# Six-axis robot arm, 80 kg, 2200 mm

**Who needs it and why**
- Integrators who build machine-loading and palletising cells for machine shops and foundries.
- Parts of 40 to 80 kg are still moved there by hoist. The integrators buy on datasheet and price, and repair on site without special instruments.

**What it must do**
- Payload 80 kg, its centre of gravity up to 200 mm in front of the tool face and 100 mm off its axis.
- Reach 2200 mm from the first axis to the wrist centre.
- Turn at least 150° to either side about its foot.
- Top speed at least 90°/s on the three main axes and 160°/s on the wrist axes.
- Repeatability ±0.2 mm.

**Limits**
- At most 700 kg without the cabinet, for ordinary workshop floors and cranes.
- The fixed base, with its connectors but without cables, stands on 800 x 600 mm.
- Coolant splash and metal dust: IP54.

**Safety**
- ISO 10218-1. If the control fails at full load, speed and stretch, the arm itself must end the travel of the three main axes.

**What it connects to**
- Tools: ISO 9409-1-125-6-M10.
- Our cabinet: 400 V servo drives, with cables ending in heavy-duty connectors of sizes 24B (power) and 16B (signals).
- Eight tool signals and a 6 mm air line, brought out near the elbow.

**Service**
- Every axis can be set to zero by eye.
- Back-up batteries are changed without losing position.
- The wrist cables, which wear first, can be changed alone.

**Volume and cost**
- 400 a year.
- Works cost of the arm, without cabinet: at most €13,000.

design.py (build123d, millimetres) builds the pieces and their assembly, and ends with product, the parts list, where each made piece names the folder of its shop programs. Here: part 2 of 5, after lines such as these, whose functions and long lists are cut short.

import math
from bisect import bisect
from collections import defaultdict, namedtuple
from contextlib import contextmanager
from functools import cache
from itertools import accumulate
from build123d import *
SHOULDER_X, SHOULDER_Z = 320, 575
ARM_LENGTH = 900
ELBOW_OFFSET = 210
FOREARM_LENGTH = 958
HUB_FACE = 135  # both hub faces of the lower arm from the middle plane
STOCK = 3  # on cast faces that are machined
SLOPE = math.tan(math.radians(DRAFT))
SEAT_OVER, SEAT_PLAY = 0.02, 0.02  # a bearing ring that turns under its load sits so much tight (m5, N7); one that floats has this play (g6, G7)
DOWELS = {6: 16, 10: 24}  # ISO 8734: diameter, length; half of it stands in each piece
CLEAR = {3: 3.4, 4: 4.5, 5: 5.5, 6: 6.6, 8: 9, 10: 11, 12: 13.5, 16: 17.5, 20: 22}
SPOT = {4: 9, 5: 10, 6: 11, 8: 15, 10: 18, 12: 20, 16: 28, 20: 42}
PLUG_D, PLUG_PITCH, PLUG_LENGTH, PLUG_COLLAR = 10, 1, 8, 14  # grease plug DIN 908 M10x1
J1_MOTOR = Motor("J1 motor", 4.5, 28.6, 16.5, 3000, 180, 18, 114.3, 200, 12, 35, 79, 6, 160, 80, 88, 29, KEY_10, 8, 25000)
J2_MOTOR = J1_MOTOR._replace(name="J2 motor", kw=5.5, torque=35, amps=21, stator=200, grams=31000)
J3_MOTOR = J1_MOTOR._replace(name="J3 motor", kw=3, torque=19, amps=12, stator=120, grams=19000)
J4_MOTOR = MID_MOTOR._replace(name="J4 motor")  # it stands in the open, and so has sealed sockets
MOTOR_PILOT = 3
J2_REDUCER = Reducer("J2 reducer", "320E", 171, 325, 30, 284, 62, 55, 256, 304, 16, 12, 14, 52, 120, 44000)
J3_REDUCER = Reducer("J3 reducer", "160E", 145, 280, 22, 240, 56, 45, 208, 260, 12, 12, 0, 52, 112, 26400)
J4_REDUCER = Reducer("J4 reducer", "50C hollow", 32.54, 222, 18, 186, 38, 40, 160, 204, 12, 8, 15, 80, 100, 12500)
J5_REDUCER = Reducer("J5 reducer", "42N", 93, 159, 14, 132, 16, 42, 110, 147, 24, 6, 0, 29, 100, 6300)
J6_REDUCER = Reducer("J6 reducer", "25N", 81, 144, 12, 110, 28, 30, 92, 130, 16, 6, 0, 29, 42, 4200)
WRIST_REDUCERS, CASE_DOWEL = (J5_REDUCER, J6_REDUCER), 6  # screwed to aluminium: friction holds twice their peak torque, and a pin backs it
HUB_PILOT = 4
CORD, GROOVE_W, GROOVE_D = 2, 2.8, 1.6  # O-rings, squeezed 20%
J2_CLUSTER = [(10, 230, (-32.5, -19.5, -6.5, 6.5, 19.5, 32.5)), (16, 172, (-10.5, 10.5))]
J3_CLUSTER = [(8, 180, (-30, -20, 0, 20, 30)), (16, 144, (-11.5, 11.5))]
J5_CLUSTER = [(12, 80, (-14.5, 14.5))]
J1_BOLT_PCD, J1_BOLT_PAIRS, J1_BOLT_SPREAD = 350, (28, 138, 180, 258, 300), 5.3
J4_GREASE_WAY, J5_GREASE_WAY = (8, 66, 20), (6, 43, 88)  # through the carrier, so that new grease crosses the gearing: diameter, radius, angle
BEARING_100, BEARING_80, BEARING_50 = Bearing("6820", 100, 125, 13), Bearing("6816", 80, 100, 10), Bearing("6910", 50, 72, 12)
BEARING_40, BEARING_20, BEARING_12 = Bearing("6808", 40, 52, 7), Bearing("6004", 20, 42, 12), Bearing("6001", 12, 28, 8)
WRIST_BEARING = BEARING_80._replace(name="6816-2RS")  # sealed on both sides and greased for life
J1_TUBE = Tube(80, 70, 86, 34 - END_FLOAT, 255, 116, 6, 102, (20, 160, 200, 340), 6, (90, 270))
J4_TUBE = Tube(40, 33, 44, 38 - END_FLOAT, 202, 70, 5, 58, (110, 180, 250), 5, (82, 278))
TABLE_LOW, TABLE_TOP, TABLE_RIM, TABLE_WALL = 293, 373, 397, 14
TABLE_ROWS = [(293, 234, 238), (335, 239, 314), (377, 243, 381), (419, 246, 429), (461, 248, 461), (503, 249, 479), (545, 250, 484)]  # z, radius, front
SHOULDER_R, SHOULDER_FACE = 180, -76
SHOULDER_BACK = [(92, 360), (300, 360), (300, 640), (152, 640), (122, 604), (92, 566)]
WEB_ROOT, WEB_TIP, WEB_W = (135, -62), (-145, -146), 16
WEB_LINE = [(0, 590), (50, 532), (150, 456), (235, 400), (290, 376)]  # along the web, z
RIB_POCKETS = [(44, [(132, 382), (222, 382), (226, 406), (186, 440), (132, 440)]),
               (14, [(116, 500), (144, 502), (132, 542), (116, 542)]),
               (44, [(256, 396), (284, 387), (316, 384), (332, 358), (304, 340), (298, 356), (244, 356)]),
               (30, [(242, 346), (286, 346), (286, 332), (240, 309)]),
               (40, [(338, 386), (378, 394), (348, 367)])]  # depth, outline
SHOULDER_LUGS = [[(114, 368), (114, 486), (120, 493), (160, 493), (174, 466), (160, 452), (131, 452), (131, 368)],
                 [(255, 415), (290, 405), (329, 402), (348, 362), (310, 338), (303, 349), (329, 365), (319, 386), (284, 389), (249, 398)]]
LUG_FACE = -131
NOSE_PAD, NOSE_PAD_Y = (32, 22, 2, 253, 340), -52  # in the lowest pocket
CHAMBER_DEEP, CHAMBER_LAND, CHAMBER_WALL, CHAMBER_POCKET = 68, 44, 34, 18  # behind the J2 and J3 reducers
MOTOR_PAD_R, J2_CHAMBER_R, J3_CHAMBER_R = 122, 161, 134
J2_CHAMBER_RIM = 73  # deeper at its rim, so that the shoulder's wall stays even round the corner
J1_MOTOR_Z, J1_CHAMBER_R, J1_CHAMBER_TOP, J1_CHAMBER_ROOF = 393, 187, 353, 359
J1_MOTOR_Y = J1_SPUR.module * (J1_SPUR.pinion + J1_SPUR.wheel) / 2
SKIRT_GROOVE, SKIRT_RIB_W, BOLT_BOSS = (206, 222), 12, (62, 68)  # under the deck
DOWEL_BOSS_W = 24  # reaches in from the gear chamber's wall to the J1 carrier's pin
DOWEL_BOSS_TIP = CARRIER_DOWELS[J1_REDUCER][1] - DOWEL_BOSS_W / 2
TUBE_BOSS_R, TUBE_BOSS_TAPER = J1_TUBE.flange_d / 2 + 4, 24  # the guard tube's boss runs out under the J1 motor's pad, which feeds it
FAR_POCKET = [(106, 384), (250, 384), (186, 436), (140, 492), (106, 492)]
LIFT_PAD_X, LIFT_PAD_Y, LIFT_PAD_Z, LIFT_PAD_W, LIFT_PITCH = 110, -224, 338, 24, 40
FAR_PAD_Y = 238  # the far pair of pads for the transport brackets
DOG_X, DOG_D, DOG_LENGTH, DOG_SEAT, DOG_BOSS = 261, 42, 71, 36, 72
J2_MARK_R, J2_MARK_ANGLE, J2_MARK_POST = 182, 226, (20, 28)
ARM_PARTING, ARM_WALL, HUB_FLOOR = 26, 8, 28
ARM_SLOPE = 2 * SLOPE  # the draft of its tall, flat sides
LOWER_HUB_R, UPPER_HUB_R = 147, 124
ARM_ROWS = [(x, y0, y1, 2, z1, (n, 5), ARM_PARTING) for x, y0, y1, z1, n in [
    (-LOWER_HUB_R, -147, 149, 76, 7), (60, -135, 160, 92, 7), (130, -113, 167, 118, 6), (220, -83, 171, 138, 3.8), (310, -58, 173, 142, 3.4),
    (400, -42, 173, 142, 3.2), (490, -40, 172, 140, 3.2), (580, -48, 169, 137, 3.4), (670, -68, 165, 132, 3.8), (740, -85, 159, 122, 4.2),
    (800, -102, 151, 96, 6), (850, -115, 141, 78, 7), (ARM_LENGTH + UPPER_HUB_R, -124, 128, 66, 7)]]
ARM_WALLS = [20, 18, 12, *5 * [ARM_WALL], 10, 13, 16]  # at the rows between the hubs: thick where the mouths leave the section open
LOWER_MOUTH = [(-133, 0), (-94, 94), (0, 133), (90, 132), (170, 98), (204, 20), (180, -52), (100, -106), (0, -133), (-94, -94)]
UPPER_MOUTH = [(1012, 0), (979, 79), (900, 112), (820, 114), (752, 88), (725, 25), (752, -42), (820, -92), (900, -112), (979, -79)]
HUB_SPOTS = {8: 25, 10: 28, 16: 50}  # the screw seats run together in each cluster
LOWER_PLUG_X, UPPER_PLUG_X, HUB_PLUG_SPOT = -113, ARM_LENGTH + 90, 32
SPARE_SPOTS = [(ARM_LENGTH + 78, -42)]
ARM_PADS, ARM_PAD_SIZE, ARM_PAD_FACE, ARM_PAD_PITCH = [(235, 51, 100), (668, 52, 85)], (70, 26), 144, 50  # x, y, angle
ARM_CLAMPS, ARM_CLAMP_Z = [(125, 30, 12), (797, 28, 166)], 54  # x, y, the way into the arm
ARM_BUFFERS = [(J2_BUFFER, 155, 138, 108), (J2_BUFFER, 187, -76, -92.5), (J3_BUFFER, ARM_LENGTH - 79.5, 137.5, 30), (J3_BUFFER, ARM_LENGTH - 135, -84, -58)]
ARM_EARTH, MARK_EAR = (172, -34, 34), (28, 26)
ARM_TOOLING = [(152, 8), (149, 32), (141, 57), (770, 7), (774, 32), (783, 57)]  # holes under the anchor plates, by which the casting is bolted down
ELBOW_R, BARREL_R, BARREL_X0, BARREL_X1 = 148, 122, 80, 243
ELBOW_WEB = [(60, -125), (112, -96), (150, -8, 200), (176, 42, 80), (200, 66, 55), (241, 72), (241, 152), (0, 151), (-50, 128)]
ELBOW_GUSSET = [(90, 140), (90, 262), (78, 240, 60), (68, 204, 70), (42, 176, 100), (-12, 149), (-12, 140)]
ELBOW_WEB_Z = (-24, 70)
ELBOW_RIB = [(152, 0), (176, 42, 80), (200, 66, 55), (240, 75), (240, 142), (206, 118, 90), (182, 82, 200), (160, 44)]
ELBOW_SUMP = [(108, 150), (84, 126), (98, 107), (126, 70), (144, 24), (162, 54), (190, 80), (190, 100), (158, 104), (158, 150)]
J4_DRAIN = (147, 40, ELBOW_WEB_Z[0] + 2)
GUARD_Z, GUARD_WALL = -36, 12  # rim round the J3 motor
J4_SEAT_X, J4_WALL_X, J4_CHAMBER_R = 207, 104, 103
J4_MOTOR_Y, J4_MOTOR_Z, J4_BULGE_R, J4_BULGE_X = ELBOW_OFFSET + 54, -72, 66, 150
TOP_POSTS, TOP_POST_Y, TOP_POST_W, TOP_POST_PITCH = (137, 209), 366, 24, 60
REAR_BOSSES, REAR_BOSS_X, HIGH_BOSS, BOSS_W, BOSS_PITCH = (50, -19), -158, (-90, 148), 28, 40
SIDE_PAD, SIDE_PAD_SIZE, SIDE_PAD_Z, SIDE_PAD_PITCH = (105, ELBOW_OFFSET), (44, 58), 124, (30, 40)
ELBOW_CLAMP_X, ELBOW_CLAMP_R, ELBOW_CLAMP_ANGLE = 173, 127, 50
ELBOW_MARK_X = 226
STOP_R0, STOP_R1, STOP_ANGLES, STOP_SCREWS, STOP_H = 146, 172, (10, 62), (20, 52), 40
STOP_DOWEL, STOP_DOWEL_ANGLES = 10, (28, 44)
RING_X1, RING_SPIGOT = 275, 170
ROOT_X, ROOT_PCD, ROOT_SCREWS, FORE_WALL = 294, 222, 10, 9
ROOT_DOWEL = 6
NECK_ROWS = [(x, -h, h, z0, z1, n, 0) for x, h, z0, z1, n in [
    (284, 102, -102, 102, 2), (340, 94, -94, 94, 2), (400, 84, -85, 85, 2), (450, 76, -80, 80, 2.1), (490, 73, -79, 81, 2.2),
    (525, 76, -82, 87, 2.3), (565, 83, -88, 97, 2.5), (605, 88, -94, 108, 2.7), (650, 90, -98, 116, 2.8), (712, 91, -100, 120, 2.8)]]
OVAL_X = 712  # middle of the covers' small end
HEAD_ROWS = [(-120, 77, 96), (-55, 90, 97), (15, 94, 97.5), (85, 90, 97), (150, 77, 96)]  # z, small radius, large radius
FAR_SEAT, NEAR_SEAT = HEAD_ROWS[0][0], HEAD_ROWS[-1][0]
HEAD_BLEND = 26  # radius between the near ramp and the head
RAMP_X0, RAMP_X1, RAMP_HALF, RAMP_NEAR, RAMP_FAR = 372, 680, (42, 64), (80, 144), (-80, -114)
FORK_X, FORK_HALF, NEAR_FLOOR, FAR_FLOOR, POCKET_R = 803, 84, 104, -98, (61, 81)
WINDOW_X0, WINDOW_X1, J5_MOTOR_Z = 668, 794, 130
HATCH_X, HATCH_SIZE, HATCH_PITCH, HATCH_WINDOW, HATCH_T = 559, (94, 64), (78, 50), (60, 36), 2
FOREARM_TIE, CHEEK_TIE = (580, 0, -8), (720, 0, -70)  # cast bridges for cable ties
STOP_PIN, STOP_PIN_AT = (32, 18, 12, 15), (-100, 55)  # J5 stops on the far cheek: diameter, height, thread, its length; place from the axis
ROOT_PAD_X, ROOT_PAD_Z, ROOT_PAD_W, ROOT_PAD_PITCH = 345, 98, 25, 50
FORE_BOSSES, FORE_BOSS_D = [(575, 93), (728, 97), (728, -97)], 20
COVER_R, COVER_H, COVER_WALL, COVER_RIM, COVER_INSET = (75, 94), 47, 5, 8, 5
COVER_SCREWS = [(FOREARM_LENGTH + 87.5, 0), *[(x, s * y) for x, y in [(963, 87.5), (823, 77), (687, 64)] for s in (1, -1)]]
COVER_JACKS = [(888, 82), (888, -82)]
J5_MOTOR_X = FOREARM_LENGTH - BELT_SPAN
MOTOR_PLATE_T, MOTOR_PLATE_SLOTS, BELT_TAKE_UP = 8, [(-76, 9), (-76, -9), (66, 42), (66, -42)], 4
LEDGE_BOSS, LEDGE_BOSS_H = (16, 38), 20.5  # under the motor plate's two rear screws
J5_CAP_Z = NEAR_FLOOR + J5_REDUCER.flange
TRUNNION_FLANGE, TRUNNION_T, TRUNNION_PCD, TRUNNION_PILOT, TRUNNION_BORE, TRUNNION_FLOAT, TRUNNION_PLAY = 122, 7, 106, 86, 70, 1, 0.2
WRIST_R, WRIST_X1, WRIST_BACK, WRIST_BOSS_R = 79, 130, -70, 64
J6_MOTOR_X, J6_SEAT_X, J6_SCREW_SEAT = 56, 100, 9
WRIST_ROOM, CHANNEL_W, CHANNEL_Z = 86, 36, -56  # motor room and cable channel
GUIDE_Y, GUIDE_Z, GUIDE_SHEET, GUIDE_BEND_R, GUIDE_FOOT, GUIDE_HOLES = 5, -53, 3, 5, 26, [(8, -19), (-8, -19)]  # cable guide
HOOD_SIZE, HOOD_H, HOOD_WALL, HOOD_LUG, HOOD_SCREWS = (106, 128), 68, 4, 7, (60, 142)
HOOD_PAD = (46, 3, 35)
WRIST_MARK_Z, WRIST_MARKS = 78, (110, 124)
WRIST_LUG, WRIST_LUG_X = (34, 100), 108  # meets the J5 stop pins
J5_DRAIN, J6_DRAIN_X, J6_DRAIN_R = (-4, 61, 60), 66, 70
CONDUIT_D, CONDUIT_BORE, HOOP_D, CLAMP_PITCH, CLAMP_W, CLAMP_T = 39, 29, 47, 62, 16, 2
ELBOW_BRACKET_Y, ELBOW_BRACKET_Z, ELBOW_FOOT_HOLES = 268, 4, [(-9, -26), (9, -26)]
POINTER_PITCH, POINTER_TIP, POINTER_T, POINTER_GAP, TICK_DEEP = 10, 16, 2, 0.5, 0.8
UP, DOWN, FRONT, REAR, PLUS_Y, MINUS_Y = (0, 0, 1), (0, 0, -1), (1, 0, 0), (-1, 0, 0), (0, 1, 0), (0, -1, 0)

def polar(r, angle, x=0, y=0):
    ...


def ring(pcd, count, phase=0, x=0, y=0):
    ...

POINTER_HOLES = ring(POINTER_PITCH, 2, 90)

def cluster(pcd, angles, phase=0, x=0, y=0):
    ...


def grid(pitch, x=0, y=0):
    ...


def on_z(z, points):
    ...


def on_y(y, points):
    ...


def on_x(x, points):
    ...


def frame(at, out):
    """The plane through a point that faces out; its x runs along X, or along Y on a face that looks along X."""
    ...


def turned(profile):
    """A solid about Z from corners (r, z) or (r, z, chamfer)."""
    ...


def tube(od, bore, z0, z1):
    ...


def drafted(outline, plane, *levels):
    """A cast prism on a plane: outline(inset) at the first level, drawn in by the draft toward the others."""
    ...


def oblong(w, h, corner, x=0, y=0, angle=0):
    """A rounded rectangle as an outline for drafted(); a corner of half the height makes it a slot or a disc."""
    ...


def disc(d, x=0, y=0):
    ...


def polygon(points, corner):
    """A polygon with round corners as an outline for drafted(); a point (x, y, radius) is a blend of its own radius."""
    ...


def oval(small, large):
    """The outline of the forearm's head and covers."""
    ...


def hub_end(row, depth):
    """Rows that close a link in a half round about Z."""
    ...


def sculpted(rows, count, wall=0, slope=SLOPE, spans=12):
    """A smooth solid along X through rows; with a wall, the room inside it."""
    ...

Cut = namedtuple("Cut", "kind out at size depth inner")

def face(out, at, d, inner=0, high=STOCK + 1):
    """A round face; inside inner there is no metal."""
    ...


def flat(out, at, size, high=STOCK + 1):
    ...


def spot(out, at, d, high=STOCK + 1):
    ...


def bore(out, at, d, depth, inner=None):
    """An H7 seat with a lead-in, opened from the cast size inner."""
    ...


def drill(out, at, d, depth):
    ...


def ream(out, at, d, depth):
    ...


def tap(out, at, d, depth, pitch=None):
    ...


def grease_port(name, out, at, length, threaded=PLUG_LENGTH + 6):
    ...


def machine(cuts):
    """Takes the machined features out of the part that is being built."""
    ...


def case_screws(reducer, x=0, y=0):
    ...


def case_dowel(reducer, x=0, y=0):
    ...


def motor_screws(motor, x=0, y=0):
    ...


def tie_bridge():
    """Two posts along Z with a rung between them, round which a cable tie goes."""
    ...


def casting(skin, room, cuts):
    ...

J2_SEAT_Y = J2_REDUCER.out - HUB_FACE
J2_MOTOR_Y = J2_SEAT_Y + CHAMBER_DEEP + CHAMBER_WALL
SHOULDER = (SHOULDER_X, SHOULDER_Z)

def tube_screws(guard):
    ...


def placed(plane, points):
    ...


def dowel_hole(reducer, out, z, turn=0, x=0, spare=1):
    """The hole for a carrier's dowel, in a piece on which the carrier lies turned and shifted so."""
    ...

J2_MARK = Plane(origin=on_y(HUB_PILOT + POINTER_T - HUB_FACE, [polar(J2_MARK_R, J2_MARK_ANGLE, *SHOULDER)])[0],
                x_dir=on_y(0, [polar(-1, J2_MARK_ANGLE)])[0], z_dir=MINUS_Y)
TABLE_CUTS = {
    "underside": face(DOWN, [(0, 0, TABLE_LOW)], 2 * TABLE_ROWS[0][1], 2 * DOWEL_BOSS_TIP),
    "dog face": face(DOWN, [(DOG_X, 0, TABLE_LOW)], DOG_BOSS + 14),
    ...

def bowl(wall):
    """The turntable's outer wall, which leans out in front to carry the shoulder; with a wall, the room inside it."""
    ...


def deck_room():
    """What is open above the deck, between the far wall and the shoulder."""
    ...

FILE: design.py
@cache
def shoulder():
    """What stands on the deck: the shoulder with its boss and web, and the J1 motor's pad."""
    root, tip = Vector(WEB_ROOT), Vector(WEB_TIP)
    with BuildPart() as bracket:
        add(drafted(polygon(SHOULDER_BACK, 8), Plane.XZ, 0, -SHOULDER_FACE))
        add(frame((SHOULDER_X, 0, SHOULDER_Z), PLUS_Y) * turned([
            (0, J2_SEAT_Y - STOCK), (J2_REDUCER.od / 2 + 3, J2_SEAT_Y - STOCK), (J2_REDUCER.od / 2 + 4, SHOULDER_FACE - 1), (SHOULDER_R - 2, SHOULDER_FACE - 1, 5),
            (SHOULDER_R, 0), (SHOULDER_R - 4, 6), (MOTOR_PAD_R + 2, J2_MOTOR_Y - 4), (MOTOR_PAD_R - 2, J2_MOTOR_Y + STOCK), (0, J2_MOTOR_Y + STOCK)]))
        with BuildSketch(Plane(origin=root, x_dir=tip - root, z_dir=(tip - root).cross(Vector(UP)))):  # web from the shoulder down to the deck
            with BuildLine():
                edge = Spline(*WEB_LINE)
                Polyline(edge @ 1, (WEB_LINE[-1][0], TABLE_TOP - 4), (0, TABLE_TOP - 4), edge @ 0)
            make_face()
        extrude(amount=WEB_W / 2, both=True)
        add(drafted(oblong(J1_MOTOR.frame - 2, J1_MOTOR.frame - 2, 50, 0, J1_MOTOR_Y), Plane.XY, J1_MOTOR_Z + STOCK, TABLE_TOP))
        add([drafted(disc(26, *at), Plane.XY, J1_MOTOR_Z + STOCK, TABLE_TOP) for k, at in enumerate(motor_screws(J1_MOTOR, 0, J1_MOTOR_Y)) if k != 1])
    return bracket.part


def rib_pockets():
    return [drafted(polygon(outline, 3), Plane.XZ, 2 - SHOULDER_FACE, -SHOULDER_FACE - deep) for deep, outline in RIB_POCKETS]


def shoulder_lugs():
    """The J2 buffers meet these; a rib props the rear one on the deck."""
    post = oblong(*J2_MARK_POST, 5, *polar(J2_MARK_R, J2_MARK_ANGLE, *SHOULDER), J2_MARK_ANGLE)  # carries the J2 pointer
    return [*(drafted(polygon(outline, 3), Plane.XZ, 28, -LUG_FACE) for outline in SHOULDER_LUGS), drafted(post, Plane.XZ, 28, STOCK - J2_MARK.origin.Y)]


@cache
def turntable_skin(open_deck=True):
    side = Plane.XZ
    with BuildPart() as skin:
        add(bowl(0))
        if open_deck:
            add(deck_room(), mode=Mode.SUBTRACT)
        add(shoulder())
        add(rib_pockets()[0 if open_deck else 2:], mode=Mode.SUBTRACT)
        add(shoulder_lugs())
        add(drafted(oblong(*NOSE_PAD), side, -NOSE_PAD_Y - 22, -NOSE_PAD_Y))
        add(drafted(disc(DOG_BOSS + 4, DOG_X), Plane.XY, TABLE_LOW + 50, TABLE_LOW - STOCK + 0.5))
        add([drafted(oblong(LIFT_PITCH + LIFT_PAD_W + 2, LIFT_PAD_W + 2, LIFT_PAD_W / 2 + 1, s * LIFT_PAD_X, LIFT_PAD_Z, 90), side, *levels)
             for s in (1, -1) for levels in ((180, STOCK - LIFT_PAD_Y), (-190, -STOCK - FAR_PAD_Y))])
        add(tube(2 * TABLE_ROWS[0][1] - 2, 0, TABLE_LOW - STOCK, TABLE_LOW + 1))
    return skin.part


def chamber(reducer, wide, rim=CHAMBER_DEEP):
    """The grease chamber behind a coaxial reducer, from its seat on z = 0 down to the motor"""
    r, through = reducer.pilot / 2 - STOCK, CHAMBER_DEEP + CHAMBER_WALL + STOCK + 1
    floor = -CHAMBER_DEEP - CHAMBER_POCKET
    with BuildPart() as room:
        add(turned([(0, STOCK + 1), (r, STOCK + 1), (r - 1, -CHAMBER_LAND), (wide, -CHAMBER_LAND - 3, 3), (wide, -rim, 3), (MOTOR_PAD_R - 2, floor), (39, floor),
                    (38, -through), (0, -through)]))
        add([drafted(disc(30, *at), Plane.XY, floor - 1, -CHAMBER_DEEP) for at in motor_screws(J2_MOTOR)], mode=Mode.SUBTRACT)
    return room.part


@cache
def turntable_room():
    """Gear chamber, lightening pockets and the J2 chamber"""
    low, neck = TABLE_LOW - STOCK - 1, J1_TUBE.neck / 2 - STOCK
    with BuildPart() as room:
        add(turned([(0, low), (J1_CHAMBER_R, low), (J1_CHAMBER_R - 2, J1_CHAMBER_ROOF, 10), (TUBE_BOSS_R + TUBE_BOSS_TAPER, J1_CHAMBER_ROOF),
                    (TUBE_BOSS_R, J1_CHAMBER_TOP), (neck, J1_CHAMBER_TOP), (neck, TABLE_TOP + 4), (0, TABLE_TOP + 4)]))
        add([drafted(oblong(*BOLT_BOSS, 14, *polar(J1_CHAMBER_R, a), a), Plane.XY, J1_CHAMBER_ROOF + 1, low - 1) for a in J1_BOLT_PAIRS], mode=Mode.SUBTRACT)
        add(drafted(oblong(2 * (J1_CHAMBER_R - DOWEL_BOSS_TIP), DOWEL_BOSS_W, 11, J1_CHAMBER_R), Plane.XY, J1_CHAMBER_ROOF + 1, low - 1), mode=Mode.SUBTRACT)
        add(Pos(0, J1_MOTOR_Y) * tube(76, 0, low, J1_MOTOR_Z + STOCK + 1))
        with BuildPart():  # a rib crosses the groove behind each lifting pad
            add(tube(2 * SKIRT_GROOVE[1], 2 * SKIRT_GROOVE[0], low, J1_CHAMBER_TOP))
            with Locations(on_z(LIFT_PAD_Z, grid((2 * LIFT_PAD_X, 2 * LIFT_PAD_Y)))):
                Box(SKIRT_RIB_W, 160, 160, mode=Mode.SUBTRACT)
        add(drafted(polygon(FAR_POCKET, 6), Plane.XZ, -1, 20))
        loft([Plane.XY.offset(z) * polygon(outline, 5)().face() for z, outline in (  # inside the bowl's nose
            (TABLE_TOP - 22, [(238, -16), (300, -16), (286, 50), (232, 112), (212, 108)]), (TABLE_TOP + 2, [(236, -18), (342, -18), (322, 62), (232, 150), (186, 146)]))])
        add(frame((SHOULDER_X, J2_SEAT_Y, SHOULDER_Z), MINUS_Y) * chamber(J2_REDUCER, J2_CHAMBER_R, J2_CHAMBER_RIM))
    return room.part


def make_turntable():
    return casting(turntable_skin(), turntable_room(), TABLE_CUTS)


# ---------------------------------------------------------------- lower arm

ARM_HUBS = [("lower", 0, 0, J2_REDUCER, J2_CLUSTER, LOWER_PLUG_X), ("upper", ARM_LENGTH, 180, J3_REDUCER, J3_CLUSTER, UPPER_PLUG_X)]
ARM_PLATES = [Plane(origin=(x, y, ARM_CLAMP_Z), x_dir=(*polar(1, angle), 0), z_dir=UP) for x, y, angle in ARM_CLAMPS]
ARM_PLATE_HOLES = [(50, 27), (50, -27)]
ARM_POSTS = [p for plate in ARM_PLATES for p in placed(plate, ARM_PLATE_HOLES)]
BUFFER_SEATS = [(b, Plane(origin=(*polar(-b.thick, way, x, y), -1 - b.high / 2), x_dir=UP, z_dir=(*polar(1, way), 0))) for b, x, y, way in ARM_BUFFERS]
# These pointers stand tip to tip with those of turntable and elbow when the arm is upright and the forearm square to it
ARM_MARKS = [Plane(origin=(*polar(r - 2 * POINTER_TIP - POINTER_GAP, angle, x), -HUB_PILOT), x_dir=(*polar(1, angle), 0), z_dir=DOWN)
             for x, r, angle in ((0, J2_MARK_R, J2_MARK_ANGLE - 90), (ARM_LENGTH, (STOP_R0 + STOP_R1) / 2, sum(STOP_ANGLES) / 2 - 90))]
SCREW_FLOOR = HUB_FLOOR - 2


def arm_cuts():
    cuts = {}
    for name, x, phase, reducer, screws, plug_x in ARM_HUBS:
        cuts[f"{name} hub rim"] = face(DOWN, [(x, 0, -HUB_PILOT)], reducer.carrier + 22, reducer.carrier - 12)
        cuts[f"{name} hub seat"] = bore(DOWN, [(x, 0, -HUB_PILOT)], reducer.carrier, HUB_PILOT, 90)
        for d, pcd, angles in screws:
            cuts[f"{name} M{d} holes"] = drill(DOWN, on_z(0, cluster(pcd, angles, phase, x)), CLEAR[d], HUB_FLOOR + 1)
            cuts[f"{name} M{d} seats"] = spot(UP, on_z(SCREW_FLOOR, cluster(pcd, angles, phase, x)), HUB_SPOTS[d])
        cuts |= grease_port(f"{name} drain", UP, (plug_x, 0, SCREW_FLOOR), HUB_FLOOR + STOCK)
        cuts[f"{name} drain seat"] = spot(UP, [(plug_x, 0, SCREW_FLOOR)], HUB_PLUG_SPOT)
        cuts[f"{name} dowel"] = dowel_hole(reducer, DOWN, 0, phase, x)._replace(kind="drill")  # reamed to its very bottom
    for k, (b, at) in enumerate(BUFFER_SEATS, 1):
        cuts[f"buffer {k} screws"] = tap(tuple(at.z_dir), placed(at, ring(b.pitch, 2)), 6, 12)
    return cuts | {
        "tooling holes": drill(DOWN, on_z(0, ARM_TOOLING), CLEAR[10], HUB_FLOOR + 1),
        "pointer beds": face(DOWN, [tuple(at.origin) for at in ARM_MARKS], 46),
        "pointer screws": tap(DOWN, [p for at in ARM_MARKS for p in placed(at, POINTER_HOLES)], 4, 8),
        "spare seat": spot(UP, on_z(SCREW_FLOOR, SPARE_SPOTS), HUB_PLUG_SPOT),
        "earth seat": spot(UP, [ARM_EARTH], 24),
        "earth screw": tap(UP, [ARM_EARTH], 6, 11),
        "pads": flat(UP, [(x, y, ARM_PAD_FACE) for x, y, _ in ARM_PADS], (ARM_PAD_SIZE[1] + 22, ARM_PAD_SIZE[0] + 14)),
        "pad screws": tap(UP, [(*p, ARM_PAD_FACE) for x, y, angle in ARM_PADS for p in ring(ARM_PAD_PITCH, 2, angle, x, y)], 8, 11),
        "post tops": spot(UP, ARM_POSTS, 22),
        "post screws": tap(UP, ARM_POSTS, 6, 12),
    }


ARM_CUTS = arm_cuts()


def buffer_lug(b, at):
    """The outline of the lug behind a buffer's seat, with stock on that seat."""
    middle, way = at.origin + at.z_dir * (STOCK - b.lug) / 2, math.degrees(math.atan2(at.z_dir.Y, at.z_dir.X))
    return oblong(b.lug + STOCK, b.wide + 2, 6, middle.X, middle.Y, way)


@cache
def lower_arm_skin():
    rows = hub_end(ARM_ROWS[0], LOWER_HUB_R) + ARM_ROWS[1:-1] + hub_end(ARM_ROWS[-1], -UPPER_HUB_R)[::-1]
    with BuildPart() as skin:
        add(sculpted(rows, 44, slope=ARM_SLOPE, spans=16))
        add([drafted(disc(reducer.carrier + 18, x), Plane.XY, ARM_PARTING - 6, -HUB_PILOT - STOCK) for _, x, _, reducer, _, _ in ARM_HUBS])
        for _, x, _, reducer, _, _ in ARM_HUBS:  # stock on the seat, and a grease room in its middle
            r = reducer.carrier / 2 - STOCK
            add(Pos(x, 0) * turned([(0, -10), (r, -10), (r - 1, -STOCK), (50, -STOCK), (44, 8), (0, 8)]), mode=Mode.SUBTRACT)
        add([drafted(buffer_lug(b, at), Plane.XY, ARM_PARTING - 4, -1 - b.high) for b, at in BUFFER_SEATS])
        add([drafted(oblong(*MARK_EAR, 6, 8 - MARK_EAR[0] / 2), at, -ARM_PARTING - HUB_PILOT, STOCK) for at in ARM_MARKS])
        add([drafted(oblong(*ARM_PAD_SIZE, 5, x, y, angle), Plane.XY, ARM_PAD_FACE - 22, ARM_PAD_FACE + STOCK) for x, y, angle in ARM_PADS])
    return skin.part


def mouth(outline):
    """The oval opening over a hub."""
    middle = sum(map(Vector, outline), Vector()) / len(outline)
    with BuildPart() as opening:
        for z in (HUB_FLOOR - 1, ARM_PAD_FACE + 40):
            with BuildSketch(Plane.XY.offset(z)):
                with BuildLine():
                    Spline(*[p + (middle - p).normalized() * (z - 2 * HUB_FLOOR) * SLOPE for p in map(Vector, outline[::-1])], periodic=True)
                make_face()
        loft()
    return opening.part


@cache
def lower_arm_room():
    rows = [(x, y0 + wall, y1 - wall, z0 + wall, z1 - wall, n, mid + wall - ARM_WALL) for (x, y0, y1, z0, z1, n, mid), wall in zip(ARM_ROWS[1:-1], ARM_WALLS)]
    with BuildPart() as room:
        add(sculpted(rows, 24, slope=ARM_SLOPE))
        add([mouth(outline) for outline in (LOWER_MOUTH, UPPER_MOUTH)])
        for x, r in ((0, LOWER_HUB_R), (ARM_LENGTH, UPPER_HUB_R)):  # the hubs' floors
            add(Pos(x, 0) * turned([(0, 0), (r + 36, 0), (r, HUB_FLOOR), (0, HUB_FLOOR)]), mode=Mode.SUBTRACT)
        add([drafted(disc(20, x, y), Plane.XY, 0, ARM_CLAMP_Z + STOCK) for x, y, _ in ARM_POSTS], mode=Mode.SUBTRACT)
        add([drafted(oblong(120, 10, 5, 60, y), plate, -ARM_CLAMP_Z, HUB_FLOOR - 2 - ARM_CLAMP_Z) for plate in ARM_PLATES for y in (-56, 56)], mode=Mode.SUBTRACT)
        add([drafted(buffer_lug(b, at), Plane.XY, 0, HUB_FLOOR - 8) for b, at in BUFFER_SEATS], mode=Mode.SUBTRACT)
        add(drafted(disc(22, *ARM_EARTH[:2]), Plane.XY, 0, ARM_EARTH[2] + STOCK), mode=Mode.SUBTRACT)
    return room.part


def make_lower_arm():
    with BuildPart() as arm:
        add(casting(lower_arm_skin(), lower_arm_room(), ARM_CUTS), clean=False)
        for b, at in BUFFER_SEATS:
            with BuildSketch(at):
                Rectangle(b.high + 2, b.wide + 5)
        extrude(amount=STOCK + 1, mode=Mode.SUBTRACT, clean=False)
    return arm.part


# ---------------------------------------------------------------- elbow housing

J3_SEAT_Z = HUB_FACE - J3_REDUCER.out
J3_MOTOR_Z = J3_SEAT_Z - CHAMBER_DEEP - CHAMBER_WALL
J4_AXIS, J4_MOTOR_AT = (ELBOW_OFFSET, 0), (J4_MOTOR_Y, J4_MOTOR_Z)
ELBOW_BRACKET = Plane(origin=(BARREL_X0, ELBOW_BRACKET_Y, ELBOW_BRACKET_Z), x_dir=PLUS_Y, z_dir=REAR)
J4_REAR = Plane(origin=(BARREL_X0, *J4_AXIS), x_dir=(0, J4_MOTOR_Y - ELBOW_OFFSET, J4_MOTOR_Z), z_dir=REAR)  # x points at the J4 motor


def on_barrel(angle):
    """The bed of a conduit clamp, so many degrees from the barrel's top toward the arm; x runs along the conduit."""
    y, z = polar(1, angle)
    return Plane(origin=(ELBOW_CLAMP_X, ELBOW_OFFSET + ELBOW_CLAMP_R * y, ELBOW_CLAMP_R * z), x_dir=(0, z, -y), z_dir=(0, y, z))


NEAR_CLAMP, FAR_CLAMP = on_barrel(ELBOW_CLAMP_ANGLE), on_barrel(-90)
CLAMP_HOLES = ring(CLAMP_PITCH, 2, 90)
STOP_HOLES, STOP_DOWELS = [[polar((STOP_R0 + STOP_R1) / 2, a) for a in angles] for angles in (STOP_SCREWS, STOP_DOWEL_ANGLES)]
REAR_BOSS_HOLES = on_x(REAR_BOSS_X, [(y, z) for y in REAR_BOSSES for z in (0, BOSS_PITCH)])

ELBOW_CUTS = {
    "J3 face": face(UP, [(0, 0, J3_SEAT_Z)], 2 * STOP_R1 + 4, J3_REDUCER.pilot - 12, 20),
    "J3 seat": bore(UP, [(0, 0, J3_SEAT_Z)], J3_REDUCER.pilot, CHAMBER_LAND + 4),
    "J3 screws": tap(UP, on_z(J3_SEAT_Z, case_screws(J3_REDUCER)), J3_REDUCER.screw, 22),
    "stop screws": tap(UP, on_z(J3_SEAT_Z, STOP_HOLES), 8, 16),
    "stop dowels": ream(UP, on_z(J3_SEAT_Z, STOP_DOWELS), STOP_DOWEL, DOWELS[STOP_DOWEL] / 2),
    "side pad": flat(UP, [(*SIDE_PAD, SIDE_PAD_Z)], (SIDE_PAD_SIZE[0] + 8, SIDE_PAD_SIZE[1] + 8)),
    "side pad screws": tap(UP, on_z(SIDE_PAD_Z, grid(SIDE_PAD_PITCH, *SIDE_PAD)), 6, 10),
    "pointer bed": flat(UP, [(ELBOW_MARK_X + 8, ELBOW_OFFSET, BARREL_R)], (42, 30)),
    "pointer screws": tap(UP, on_z(BARREL_R, ring(POINTER_PITCH, 2, 90, ELBOW_MARK_X, ELBOW_OFFSET)), 4, 12),
    "J3 motor face": face(DOWN, [(0, 0, J3_MOTOR_Z)], 2 * MOTOR_PAD_R - 6, 70, 30),
    "J3 motor seat": bore(DOWN, [(0, 0, J3_MOTOR_Z)], J3_MOTOR.pilot, MOTOR_PILOT + 2, 72),
    "J3 motor screws": tap(DOWN, on_z(J3_MOTOR_Z, motor_screws(J3_MOTOR)), J3_MOTOR.screw, 21),
    "far clamp bed": flat(DOWN, [tuple(FAR_CLAMP.origin)], (CLAMP_PITCH + 28, 36)),
    "far clamp screws": tap(DOWN, placed(FAR_CLAMP, CLAMP_HOLES), 6, 12),

    "front face": face(FRONT, on_x(BARREL_X1, [J4_AXIS]), 2 * BARREL_R + 10, J4_REDUCER.od - 12),
    "J4 recess": bore(FRONT, on_x(BARREL_X1, [J4_AXIS]), J4_REDUCER.od + 2, BARREL_X1 - J4_SEAT_X, J4_REDUCER.pilot - 12),
    "J4 seat": bore(FRONT, on_x(J4_SEAT_X, [J4_AXIS]), J4_REDUCER.pilot, J4_REDUCER.back + 5),
    "J4 screws": tap(FRONT, on_x(J4_SEAT_X, case_screws(J4_REDUCER, *J4_AXIS)), J4_REDUCER.screw, 15),
    "rear face": face(REAR, on_x(BARREL_X0, [J4_AXIS]), 86, 30),
    "J4 motor face": flat(REAR, [(BARREL_X0, J4_MOTOR_Y, -42)], (2 * J4_BULGE_R + 4, 198)),
    "tube seat": bore(REAR, on_x(BARREL_X0, [J4_AXIS]), J4_TUBE.neck, J4_WALL_X - BARREL_X0 + 1),
    "J4 motor seat": bore(REAR, on_x(BARREL_X0, [J4_MOTOR_AT]), J4_MOTOR.pilot, MOTOR_PILOT + GROOVE_D, 54),  # the pilot squeezes an O-ring on its floor
    "J4 motor screws": tap(REAR, on_x(BARREL_X0, motor_screws(J4_MOTOR, *J4_MOTOR_AT)), J4_MOTOR.screw, 14),
    "tube screws": tap(REAR, placed(J4_REAR, tube_screws(J4_TUBE)), J4_TUBE.screw, 10),
    "bracket screws": tap(REAR, placed(ELBOW_BRACKET, ELBOW_FOOT_HOLES), 6, 12),
    "rear bosses": flat(REAR, on_x(REAR_BOSS_X, [(y, BOSS_PITCH / 2) for y in REAR_BOSSES]), (BOSS_W + 6, BOSS_PITCH + BOSS_W + 6), 6),
    "rear boss screws": tap(REAR, REAR_BOSS_HOLES, 8, 12),
    "top posts": flat(PLUS_Y, on_y(TOP_POST_Y, [(x, 0) for x in TOP_POSTS]), (TOP_POST_W + 6, TOP_POST_PITCH + TOP_POST_W + 6), 6),
    "top post screws": tap(PLUS_Y, on_y(TOP_POST_Y, [p for x in TOP_POSTS for p in ring(TOP_POST_PITCH, 2, 90, x)]), 8, 16),
    "high boss": flat(PLUS_Y, [(*HIGH_BOSS, BOSS_PITCH / 2)], (BOSS_W + 6, BOSS_PITCH + BOSS_W + 6), 6),
    "high boss screws": tap(PLUS_Y, [(*HIGH_BOSS, z) for z in (0, BOSS_PITCH)], 8, 12),
    "near clamp bed": flat(tuple(NEAR_CLAMP.z_dir), [tuple(NEAR_CLAMP.origin)], (CLAMP_PITCH + 32, 60)),
    "near clamp screws": tap(tuple(NEAR_CLAMP.z_dir), placed(NEAR_CLAMP, CLAMP_HOLES), 6, 12),
    **grease_port("J3 filler", DOWN, (0, -104, J3_MOTOR_Z + 1), CHAMBER_WALL),
    **grease_port("J4 drain", DOWN, J4_DRAIN, 19, 17),  # at the bottom of the sump; the filler is in the J4 ring
    "J4 drain seat": spot(DOWN, [J4_DRAIN], PLUG_COLLAR + 2, J4_DRAIN[2] - GUARD_Z + 1),
}


def along_x(y=0, z=0):
    """Lays a piece that is drawn about Z along X."""
    return frame((0, y, z), FRONT).location


@cache
def elbow_housing_skin():
    top, guard = J3_SEAT_Z + STOCK, ELBOW_R - GUARD_WALL
    with BuildPart() as skin:
        add(turned([(0, top), (ELBOW_R - 3, top), (ELBOW_R, 0), (ELBOW_R - 1, GUARD_Z, 3), (0, GUARD_Z)]))
        add(drafted(polygon(ELBOW_WEB, 8), Plane.XY, 0, *ELBOW_WEB_Z))
        add(drafted(lambda inset: polygon(ELBOW_RIB, 3)(inset + 3), Plane.XY, ELBOW_WEB_Z[1] - 2, J3_SEAT_Z - 4))
        add(drafted(polygon(ELBOW_GUSSET, 3), Plane.XY, ELBOW_WEB_Z[1] - 10, ELBOW_WEB_Z[1] + 6))
        add(turned([(0, GUARD_Z - 1), (guard + 1, GUARD_Z - 1), (guard, J3_MOTOR_Z - STOCK, 4), (0, J3_MOTOR_Z - STOCK)]), mode=Mode.SUBTRACT)
        add(along_x(*J4_AXIS) * turned([(0, BARREL_X0 - 1), (BARREL_R, BARREL_X0 + 2.2, 2), (BARREL_R, BARREL_X1 + STOCK), (0, BARREL_X1 + STOCK)]))
        add(along_x(*J4_AXIS) * tube(80, 0, BARREL_X0 - STOCK, J4_WALL_X))
        loft([Plane.YZ.offset(x) * oblong(2 * r - J4_MOTOR_Z, 2 * r, r, *polar(-J4_MOTOR_Z / 2, 87, *J4_MOTOR_AT), 87)().face()  # over the J4 pinion
              for x, r in ((BARREL_X0 - STOCK, J4_BULGE_R), (J4_WALL_X + 6, J4_BULGE_R), (J4_BULGE_X - 6, 46), (J4_BULGE_X + 8, 30))], ruled=True)
        seat = [polar(r, a) for r, angles in ((STOP_R1, range(6, 67, 12)), (ELBOW_R - 14, (66, 36, 6))) for a in angles]
        add(drafted(lambda inset: polygon(seat, 3)(inset - 2), Plane.XY, 0, top, ELBOW_WEB_Z[0] + 10))  # under the stop
        for x in TOP_POSTS:
            add(drafted(oblong(TOP_POST_W + 1, 60, 2, x, TOP_POST_Y + STOCK - 29), Plane.XY, 0, *[s * (TOP_POST_PITCH + TOP_POST_W) / 2 for s in (1, -1)]))
        for boss in [oblong(44, BOSS_W, 2, REAR_BOSS_X - STOCK + 21, y) for y in REAR_BOSSES] + [oblong(BOSS_W, 50, 2, HIGH_BOSS[0], HIGH_BOSS[1] + STOCK - 24)]:
            add(drafted(boss, Plane.XY, 0, -BOSS_W / 2, BOSS_PITCH + BOSS_W / 2))
        add(drafted(oblong(*SIDE_PAD_SIZE, 4, *SIDE_PAD), Plane.XY, BARREL_R - 12, SIDE_PAD_Z + STOCK))
        add(drafted(oblong(26, 24, 4, ELBOW_MARK_X + 3, ELBOW_OFFSET), Plane.XY, BARREL_R - 4, BARREL_R + 2))
        add(drafted(oblong(CLAMP_PITCH + 20, 28, 6, ELBOW_CLAMP_X, ELBOW_OFFSET), Plane.XY, 12 - BARREL_R, -ELBOW_CLAMP_R - STOCK))
        loft([NEAR_CLAMP.offset(z) * oblong(w, CLAMP_PITCH + 20 - z / 3, 5, x)().face() for z, w, x in ((STOCK, 38, 0), (-24, 76, 14))])
    return skin.part


@cache
def elbow_housing_room():
    """The J3 and J4 grease chambers"""
    neck, seat, recess = J4_TUBE.neck / 2 - STOCK, J4_REDUCER.pilot / 2 - STOCK, J4_REDUCER.od / 2 + 1 - STOCK
    rear, floor = BARREL_X0 - STOCK - 1, J4_SEAT_X - J4_REDUCER.back - 6
    with BuildPart() as room:
        add(Pos(0, 0, J3_SEAT_Z) * chamber(J3_REDUCER, J3_CHAMBER_R))
        add(along_x(*J4_AXIS) * turned([(0, rear - 30), (neck, rear - 30), (neck, J4_WALL_X), (J4_CHAMBER_R - 8, J4_WALL_X, 6), (J4_CHAMBER_R, floor), (seat, floor + 4),
                                        (seat, J4_SEAT_X + STOCK), (recess, J4_SEAT_X + STOCK), (recess, BARREL_X1 + STOCK + 1), (0, BARREL_X1 + STOCK + 1)]))
        add(drafted(polygon(ELBOW_SUMP, 5), Plane.XY, ELBOW_WEB_Z[0] + 16, ELBOW_WEB_Z[1] - 16))
        add(along_x(*J4_MOTOR_AT) * turned([(0, rear), (30, rear), (30, J4_BULGE_X - 2, 8), (0, J4_BULGE_X - 2)]))
    return room.part


def make_elbow_housing():
    return casting(elbow_housing_skin(), elbow_housing_room(), ELBOW_CUTS)


# ---------------------------------------------------------------- forearm and covers

RAMP_SLOPE = (RAMP_NEAR[1] - RAMP_NEAR[0]) / (RAMP_X1 - RAMP_X0)
HATCH = frame((HATCH_X, 0, RAMP_NEAR[0] + (HATCH_X - RAMP_X0) * RAMP_SLOPE - 1.5), (-RAMP_SLOPE, 0, 1))
J5_AXIS = (FOREARM_LENGTH, 0)
ROOT_HOLES = ring(ROOT_PCD, ROOT_SCREWS, 90)
PLATE_SCREWS = [(J5_MOTOR_X + x, y) for x, y in MOTOR_PLATE_SLOTS]
HEAD_MIDDLE, HEAD_SIZE = (OVAL_X + FOREARM_LENGTH + 20) / 2, (FOREARM_LENGTH - OVAL_X + 184, 200)
STOP_PINS = [frame((FOREARM_LENGTH + STOP_PIN_AT[0], side * STOP_PIN_AT[1], -FORK_HALF - STOP_PIN_AT[1] * SLOPE), (0, side * SLOPE, 1)) for side in (1, -1)]

FOREARM_CUTS = {
    "near cover face": flat(UP, [(HEAD_MIDDLE, 0, NEAR_SEAT)], HEAD_SIZE),
    "reducer face": face(UP, on_z(NEAR_FLOOR, [J5_AXIS]), J5_REDUCER.od + 2, J5_REDUCER.pilot - 12, NEAR_SEAT - NEAR_FLOOR),
    "reducer seat": bore(UP, on_z(NEAR_FLOOR, [J5_AXIS]), J5_REDUCER.pilot, NEAR_FLOOR - FORK_HALF + 1),
    "reducer screws": tap(UP, on_z(NEAR_FLOOR, case_screws(J5_REDUCER, *J5_AXIS)), J5_REDUCER.screw, NEAR_FLOOR - FORK_HALF + 2),
    "reducer dowel": ream(UP, on_z(NEAR_FLOOR, case_dowel(J5_REDUCER, *J5_AXIS)), CASE_DOWEL, DOWELS[CASE_DOWEL] / 2),
    "motor bed": flat(UP, [(J5_MOTOR_X + 18, 0, J5_MOTOR_Z)], (140, 110)),
    "motor ledge": flat(UP, [(WINDOW_X0 + 3, 0, J5_MOTOR_Z)], (40, 48), NEAR_SEAT - J5_MOTOR_Z),
    "plate screws": tap(UP, on_z(J5_MOTOR_Z, PLATE_SCREWS), 6, 14),
    "near cover screws": tap(UP, on_z(NEAR_SEAT, COVER_SCREWS), 5, 11),
    "root pad": flat(UP, [(ROOT_PAD_X, 0, ROOT_PAD_Z)], (ROOT_PAD_W + 3, ROOT_PAD_PITCH + ROOT_PAD_W + 3)),
    "root pad screws": tap(UP, on_z(ROOT_PAD_Z, ring(ROOT_PAD_PITCH, 2, 90, ROOT_PAD_X)), 6, 10),
    "far cover face": flat(DOWN, [(HEAD_MIDDLE, 0, FAR_SEAT)], HEAD_SIZE),
    "trunnion face": face(DOWN, on_z(FAR_FLOOR, [J5_AXIS]), TRUNNION_FLANGE + 4, TRUNNION_PILOT - 12),
    "trunnion seat": bore(DOWN, on_z(FAR_FLOOR, [J5_AXIS]), TRUNNION_PILOT, -FAR_FLOOR - FORK_HALF + 1),
    "trunnion screws": tap(DOWN, on_z(FAR_FLOOR, ring(TRUNNION_PCD, 6, 30, *J5_AXIS)), 6, -FAR_FLOOR - FORK_HALF + 2),
    "far cover screws": tap(DOWN, on_z(FAR_SEAT, COVER_SCREWS), 5, 11),
    "root face": face(REAR, [(RING_X1, 0, 0)], 2 * BARREL_R + 4, RING_SPIGOT - 30),
    "root seat": bore(REAR, [(RING_X1, 0, 0)], RING_SPIGOT, HUB_PILOT + 1, RING_SPIGOT - 24),
    "root holes": drill(REAR, on_x(RING_X1, ROOT_HOLES), CLEAR[8], ROOT_X - RING_X1 + STOCK),
    "root dowel": ream(REAR, [(RING_X1, -ROOT_PCD / 2, 0)], ROOT_DOWEL, DOWELS[ROOT_DOWEL] / 2 + 1),
    **{f"stop pin {k}": tap(tuple(-at.z_dir), placed(at, [(0, 0, -STOP_PIN[3] - 1)]), STOP_PIN[2], STOP_PIN[3] + 5) for k, at in enumerate(STOP_PINS, 1)},
    # The wrist's pointer meets these holes when it is straight, and when it looks square down
    **{f"zero hole {k}": drill(out, [tuple(Vector(*J5_AXIS, FORK_HALF + 6) + Vector(out) * HEAD_ROWS[3][2])], 3, 5) for k, out in enumerate((FRONT, MINUS_Y), 1)},
    "root screw face": Cut("back", REAR, [(ROOT_X + STOCK + 1, 0, 0)], 2 * BARREL_R + 4, STOCK + 1, ROOT_PCD - 16),
    "hatch screws": tap(tuple(HATCH.z_dir), placed(HATCH, grid(HATCH_PITCH)), 5, 16),
    **{f"boss screw {k + 1}": tap((0, math.copysign(1, y), 0), [(x, y, 0)], 6, 8) for k, (x, y) in enumerate(FORE_BOSSES)},
}


def crowned(half, near, far, corner):
    """A rounded rectangle whose short sides fall away from the parting by the draft."""
    fall = half * SLOPE
    return polygon([(half, far + fall), (half, near - fall), (0, near), (-half, near - fall), (-half, far + fall), (0, far)], corner)().face()


def ramps(wall=0):
    """The flat ridges that rise along both sides of the neck to the covers."""
    with BuildPart() as solid:
        loft([Plane.YZ.offset(x) * crowned(half - wall, near - wall, far + wall, 14 - wall)
              for x, half, near, far in zip((RAMP_X0 + 2 * wall, RAMP_X1 - 2 * wall), RAMP_HALF, (RAMP_NEAR[0] + wall / 4, RAMP_NEAR[1] - wall), RAMP_FAR)])
    return solid.part


def head_blend():
    """The fillet in which the near ramp runs up to the head's small end."""
    r, top = HEAD_ROWS[-1][1] - 1, NEAR_SEAT + STOCK
    with BuildPart() as blend:
        with BuildSketch(Plane.XZ):
            Polygon((0, NEAR_SEAT - 2), (r + HEAD_BLEND, NEAR_SEAT - 2), (r + HEAD_BLEND, NEAR_FLOOR), (0, NEAR_FLOOR), align=None)
            with Locations((r + HEAD_BLEND, top)):
                Circle(HEAD_BLEND, mode=Mode.SUBTRACT)
        revolve(axis=Axis.Z)
        with Locations((-r, 0, top)):
            Box(r, 2 * RAMP_HALF[1] - 22, 2 * top, mode=Mode.INTERSECT)
    return Pos(OVAL_X, 0) * blend.part


@cache
def forearm_skin():
    rows = [(FAR_SEAT - STOCK, *HEAD_ROWS[0][1:]), *HEAD_ROWS[1:-1], (NEAR_SEAT + STOCK, *HEAD_ROWS[-1][1:])]
    with BuildPart() as skin:
        loft([Plane.XY.offset(z) * oval(small, large)().face() for z, small, large in rows])
        add(sculpted(NECK_ROWS, 16, slope=0))
        add(ramps())
        add(head_blend())
        add(along_x() * turned([(0, RING_X1 - STOCK), (BARREL_R, RING_X1 - STOCK), (BARREL_R, ROOT_X + 1.5), (104, ROOT_X + 2.5), (95, ROOT_X + 12),
                                (0, ROOT_X + 12)]))
        add(drafted(oblong(ROOT_PAD_PITCH + ROOT_PAD_W, ROOT_PAD_W, ROOT_PAD_W / 2, ROOT_PAD_X, 0, 90), Plane.XY, ROOT_PAD_Z - 18, ROOT_PAD_Z + STOCK))
        for x, y in FORE_BOSSES:
            add(drafted(disc(FORE_BOSS_D), frame((x, y, 0), (0, y, 0)), -14, 0))
        fork = oblong(400, 2 * FORK_HALF, 12, FORK_X + 200)
        add(drafted(lambda inset: fork(-inset), Plane.XZ, 0, -110, 110), mode=Mode.SUBTRACT)
    return skin.part


def hatch_bed():
    return drafted(oblong(HATCH_SIZE[0] + 4, HATCH_SIZE[1] + 4, 9), HATCH, 4, 0)


@cache
def forearm_room():
    """Cable way, motor room, belt pocket and cable pocket"""
    with BuildPart() as room:
        loft([Plane.XY.offset(z + (FORE_WALL + 6) * way) * oval(small - FORE_WALL - 1, large - FORE_WALL - 1)().face()
              for (z, small, large), way in zip(HEAD_ROWS, (1.1, 0, 0, -0.5, -2.7))])
        split(bisect_by=Plane.YZ.offset(WINDOW_X1), keep=Keep.BOTTOM)
        add(sculpted([(ROOT_X + 2, *NECK_ROWS[0][1:]), *NECK_ROWS[1:]], 16, FORE_WALL + 1, 0))
        add(ramps(FORE_WALL + 1))
        add(drafted(oblong(*LEDGE_BOSS, 5, PLATE_SCREWS[0][0] - 2), Plane.XY, J5_MOTOR_Z, J5_MOTOR_Z - LEDGE_BOSS_H), mode=Mode.SUBTRACT)
        add(along_x() * tube(RING_SPIGOT - 20, 0, RING_X1 - STOCK - 1, ROOT_X + 6))
        add(drafted(oval(*POCKET_R), Plane.XY, NEAR_SEAT + STOCK + 1, J5_MOTOR_Z + STOCK))
        with BuildPart():
            add(drafted(oval(POCKET_R[0] - 1, POCKET_R[1] - 1), Plane.XY, J5_MOTOR_Z + STOCK, NEAR_FLOOR + STOCK))
            split(bisect_by=Plane.YZ.offset(FORK_X + 14))
        add(drafted(oval(*POCKET_R), Plane.XY, FAR_SEAT - STOCK - 1, FAR_FLOOR - STOCK))
        extrude(Plane.XY.offset(FAR_SEAT) * polygon([(WINDOW_X0, -22), (WINDOW_X0 + 18, -53), (WINDOW_X1 - 1, -53), (WINDOW_X1 - 1, 53), (WINDOW_X0 + 18, 53),
                                                    (WINDOW_X0, 22)], 8)(), amount=NEAR_SEAT - FAR_SEAT + STOCK + 1)
        add(Pos(J5_AXIS) * tube(J5_REDUCER.pilot - 2 * STOCK, 0, FORK_HALF - 1, NEAR_FLOOR + STOCK + 1))
        add(Pos(J5_AXIS) * tube(TRUNNION_PILOT - 2 * STOCK, 0, FAR_FLOOR - STOCK - 1, 1 - FORK_HALF))
        extrude(HATCH.offset(-16) * oblong(*HATCH_WINDOW, 8)(), amount=17)
        add(hatch_bed())
        add([frame(at, PLUS_Y) * tie_bridge() for at in (FOREARM_TIE, CHEEK_TIE)], mode=Mode.SUBTRACT)
    return room.part


def make_forearm():
    return casting(forearm_skin(), forearm_room(), FOREARM_CUTS)


COVER_CUTS = {
    "joint face": flat(DOWN, [(HEAD_MIDDLE, 0, 0)], HEAD_SIZE),
    "screw holes": drill(DOWN, on_z(0, COVER_SCREWS), CLEAR[5], COVER_RIM),
    "screw seats": spot(UP, on_z(COVER_RIM - 1, COVER_SCREWS + COVER_JACKS), SPOT[5] + 1, COVER_H - COVER_RIM + 2),
    "jacking holes": tap(DOWN, on_z(0, COVER_JACKS), 6, COVER_RIM + 2),
}


@cache
def oval_cover_skin():
    with BuildPart() as cover:
        add(drafted(oval(*[r - COVER_INSET for r in COVER_R]), Plane.XY, 0, COVER_H))
        fillet(cover.edges().group_by(Axis.Z)[-1], 8)
        add(drafted(oval(*COVER_R), Plane.XY, -STOCK, COVER_RIM))
    return cover.part


@cache
def oval_cover_room():
    with BuildPart() as room:
        add(drafted(oval(*[r - COVER_INSET - COVER_WALL for r in COVER_R]), Plane.XY, -STOCK - 1, COVER_H - COVER_WALL))
        fillet(room.edges().group_by(Axis.Z)[-1], 3)
        add([drafted(disc(20, x, y), Plane.XY, COVER_H, -STOCK - 2) for x, y in COVER_SCREWS + COVER_JACKS], mode=Mode.SUBTRACT)
    return room.part


def make_oval_cover():
    return casting(oval_cover_skin(), oval_cover_room(), COVER_CUTS)


# ---------------------------------------------------------------- wrist body and motor hood

J5_FACE = J5_CAP_Z - J5_REDUCER.out
J5_BOLTS = cluster(*J5_CLUSTER[0][1:], 180)
WRIST_WAY = polar(J5_GREASE_WAY[1], 180 - J5_GREASE_WAY[2])
GUIDE = Plane(origin=(0, GUIDE_Y, GUIDE_Z), x_dir=FRONT, z_dir=DOWN)
WRIST_CUTS = {
    "front face": face(FRONT, [(WRIST_X1, 0, 0)], 2 * WRIST_R + 10, J6_REDUCER.od - 12),
    "J6 seat": bore(FRONT, [(WRIST_X1, 0, 0)], J6_REDUCER.od, WRIST_X1 - J6_MOTOR_X - STOCK),
    "J6 floor": face(FRONT, [(J6_MOTOR_X, 0, 0)], J6_REDUCER.od, WRIST_ROOM - 6),
    "J6 screws": tap(FRONT, on_x(J6_MOTOR_X, case_screws(J6_REDUCER)), J6_REDUCER.screw, 16.5),
    "J6 dowel": drill(FRONT, on_x(J6_MOTOR_X, case_dowel(J6_REDUCER)), CASE_DOWEL, DOWELS[CASE_DOWEL] / 2 + 1),  # reamed to its very bottom
    "drain window": drill(PLUS_Y, [(J6_DRAIN_X, WRIST_R, 0)], PLUG_COLLAR + 3, WRIST_R - J6_DRAIN_R),
    "hood face": flat(REAR, [(WRIST_BACK, 0, 0)], (HOOD_SIZE[0] + 14, 2 * WRIST_R + 6)),
    "hood screws": tap(REAR, on_x(WRIST_BACK, grid(HOOD_SCREWS)), 4, 11),
    "near face": face(UP, [(0, 0, WRIST_R)], 2 * WRIST_BOSS_R + 4),
    "J5 seat": bore(UP, [(0, 0, WRIST_R)], J5_REDUCER.carrier, WRIST_R - J5_FACE, 0),
    "J5 screws": tap(UP, on_z(J5_FACE, J5_BOLTS), J5_CLUSTER[0][0], 23.5),
    "shaft bearing seat": bore(UP, [(0, 0, J5_FACE)], BEARING_12.od + SEAT_PLAY, BEARING_12.width + 2, 0),
    "grease way": drill(UP, [(*WRIST_WAY, J5_FACE)], J5_GREASE_WAY[0], J5_FACE - J5_DRAIN[2]),
    **grease_port("J5 drain", PLUS_Y, J5_DRAIN, 21, PLUG_LENGTH + 3),  # the filler is in the bearing cap, on the reducer's other side
    "pointer bed": flat(UP, [(sum(WRIST_MARKS) / 2, 0, WRIST_MARK_Z)], (56, 30)),
    "pointer screws": tap(UP, on_z(WRIST_MARK_Z, [p for x in WRIST_MARKS for p in ring(POINTER_PITCH, 2, 90, x)]), 4, 8),
    "far face": face(DOWN, [(0, 0, -WRIST_R)], 2 * WRIST_BOSS_R + 4, BEARING_80.bore),
    "bearing seat": bore(DOWN, [(0, 0, -WRIST_R)], WRIST_BEARING.od - SEAT_OVER, WRIST_BEARING.width, WRIST_BEARING.od - 10),
    "guide bed": face(DOWN, [(0, 0, GUIDE_Z)], TRUNNION_BORE),
    "guide screws": tap(DOWN, placed(GUIDE, GUIDE_HOLES), 4, 12),
}


@cache
def wrist_body_skin():
    with BuildPart() as skin:
        add(along_x() * turned([(0, 20), (WRIST_R - 24, 20), (WRIST_R, 38), (WRIST_R, WRIST_X1 + STOCK), (0, WRIST_X1 + STOCK)]))
        add(drafted(disc(2 * WRIST_BOSS_R + 4), Plane.XY, 0, WRIST_R + STOCK, -WRIST_R - STOCK))
        with BuildSketch(Plane.YZ.offset(WRIST_BACK - STOCK)) as seat:  # under the hood
            half, deep = HOOD_SIZE[0] / 2, WRIST_R - 1
            Polygon((half + 2, 0), (half, deep), (-half, deep), (-half - 2, 0), (-half, -deep), (half, -deep), align=None)
            fillet(seat.vertices(), 8)
        extrude(amount=-WRIST_BACK)
        add(drafted(oblong(*WRIST_LUG, 4, WRIST_LUG_X), Plane.XY, -WRIST_R / 2, -WRIST_R - 0.5))
    return skin.part


@cache
def wrist_body_room():
    """Motor room, cable channel and the way in from the trunnion"""
    with BuildPart() as room:
        with BuildSketch(Plane.YZ.offset(WRIST_BACK - STOCK - 1)):
            RectangleRounded(WRIST_ROOM, WRIST_ROOM, 10)
            with Locations((0, CHANNEL_Z / 2)):
                RectangleRounded(CHANNEL_W, -CHANNEL_Z, 4)
        extrude(amount=J6_SEAT_X - WRIST_BACK)
        add(along_x() * tube(J6_REDUCER.od - 2 * STOCK, 0, J6_MOTOR_X + STOCK, WRIST_X1 + STOCK + 1))
        mouth_r, shoulder_z = WRIST_BEARING.od / 2 - 5, WRIST_BEARING.width + 2 - WRIST_R
        add(turned([(0, -WRIST_R - STOCK - 1), (mouth_r, -WRIST_R - STOCK - 1), (mouth_r, shoulder_z), (mouth_r - 6, shoulder_z + 2),
                    (mouth_r - 7, GUIDE_Z - 2), (0, GUIDE_Z - 2)]))
    return room.part


def make_wrist_body():
    return casting(wrist_body_skin(), wrist_body_room(), WRIST_CUTS)


HOOD_CUTS = {
    "joint face": flat(DOWN, [(0, 0, 0)], (HOOD_SIZE[0] + 10, 2 * WRIST_R + 6)),
    "screw holes": drill(DOWN, on_z(0, grid(HOOD_SCREWS)), CLEAR[4], HOOD_LUG + 2),
    "screw seats": spot(UP, on_z(HOOD_LUG, grid(HOOD_SCREWS)), SPOT[4]),
}


@cache
def motor_hood_skin():
    with BuildPart() as hood:
        add(drafted(oblong(*HOOD_SIZE, 8), Plane.XY, -STOCK, HOOD_H))
        fillet(hood.edges().group_by(Axis.Z)[-1], 3)
        add(drafted(oblong(HOOD_SCREWS[0] + 16, 2 * WRIST_R - 2, 6), Plane.XY, -STOCK, HOOD_LUG + 1.5))
        add(drafted(oblong(HOOD_PAD[0], HOOD_SIZE[1] + 2 * HOOD_PAD[1], 2), Plane.XY, -STOCK, HOOD_PAD[2]))
    return hood.part


@cache
def motor_hood_room():
    with BuildPart() as room:
        add(drafted(oblong(*[s - 2 * HOOD_WALL for s in HOOD_SIZE], 6), Plane.XY, -STOCK - 1, HOOD_H - HOOD_WALL))
        fillet(room.edges().group_by(Axis.Z)[-1], 3)
        add(drafted(oblong(HOOD_PAD[0] - 2 * HOOD_WALL, HOOD_SIZE[1] + 2 * (HOOD_PAD[1] - HOOD_WALL), 2), Plane.XY, -STOCK - 1, HOOD_PAD[2] - HOOD_WALL))
    return room.part


def make_motor_hood():
    return casting(motor_hood_skin(), motor_hood_room(), HOOD_CUTS)


# ---------------------------------------------------------------- turned pieces

def turned_piece(profile, cuts):
    with BuildPart() as piece:
        add(turned(profile))
        machine(cuts)
    return piece.part


def gear_outline(module, teeth, backlash):
    """Involute teeth of 20 degrees; the first one stands on +X."""
    pitch, pressure = module * teeth / 2, math.radians(20)
    base, root, tip = pitch * math.cos(pressure), pitch - 1.25 * module, pitch + module
    involute = lambda angle: math.tan(angle) - angle
    half = lambda r: math.degrees((math.pi * module / 2 - backlash) / (2 * pitch) + involute(pressure) - involute(math.acos(min(base / r, 1))))
    foot = max(base, root)
    with BuildLine() as tooth:
        for side in (-1, 1):
            ThreePointArc(*[polar(r, side * half(r)) for r in (foot, pitch, tip)])
            if foot > root:
                Line(*[polar(r, side * half(r)) for r in (root, foot)])
        RadiusArc(polar(tip, half(tip)), polar(tip, -half(tip)), tip)
        RadiusArc(polar(root, 360 / teeth - half(root)), polar(root, half(root)), root)
    return Face(Wire([Rot(Z=360 * k / teeth) * edge for k in range(teeth) for edge in tooth.edges()]))


def pinion_sizes(spur, motor):
    """Length, where the teeth begin, hub radius, tip radius."""
    length = motor.reach - motor.collar + 1
    return length, length - spur.width - 3, motor.shaft / 2 + 7.5, spur.module * (spur.pinion / 2 + 1)


def pinion_profile(spur, motor, stock=0, over=0):
    (length, teeth, hub, tip), r = pinion_sizes(spur, motor), motor.shaft / 2 - stock
    return [(r, 0, 0.5), (hub, 0, 1), (hub, teeth - 3), (hub + 1.5, teeth), (tip + over, teeth), (tip + over, length), (r, length, 0.5)]


def keyway(shaft, key, z0, z1):
    """Cuts a hub's keyway on +X."""
    with Locations((0, 0, z0)):
        Box(shaft / 2 + key.in_hub, key.width, z1 - z0, align=(Align.MIN, Align.CENTER, Align.MIN), mode=Mode.SUBTRACT)


def pinion(spur, motor):
    length = pinion_sizes(spur, motor)[0]
    with BuildPart() as gear:
        add(turned(pinion_profile(spur, motor, over=1)))
        extrude(gear_outline(spur.module, spur.pinion, spur.backlash), amount=length, dir=UP, mode=Mode.INTERSECT)
        keyway(motor.shaft, motor.key, 0, length)
    return gear.part
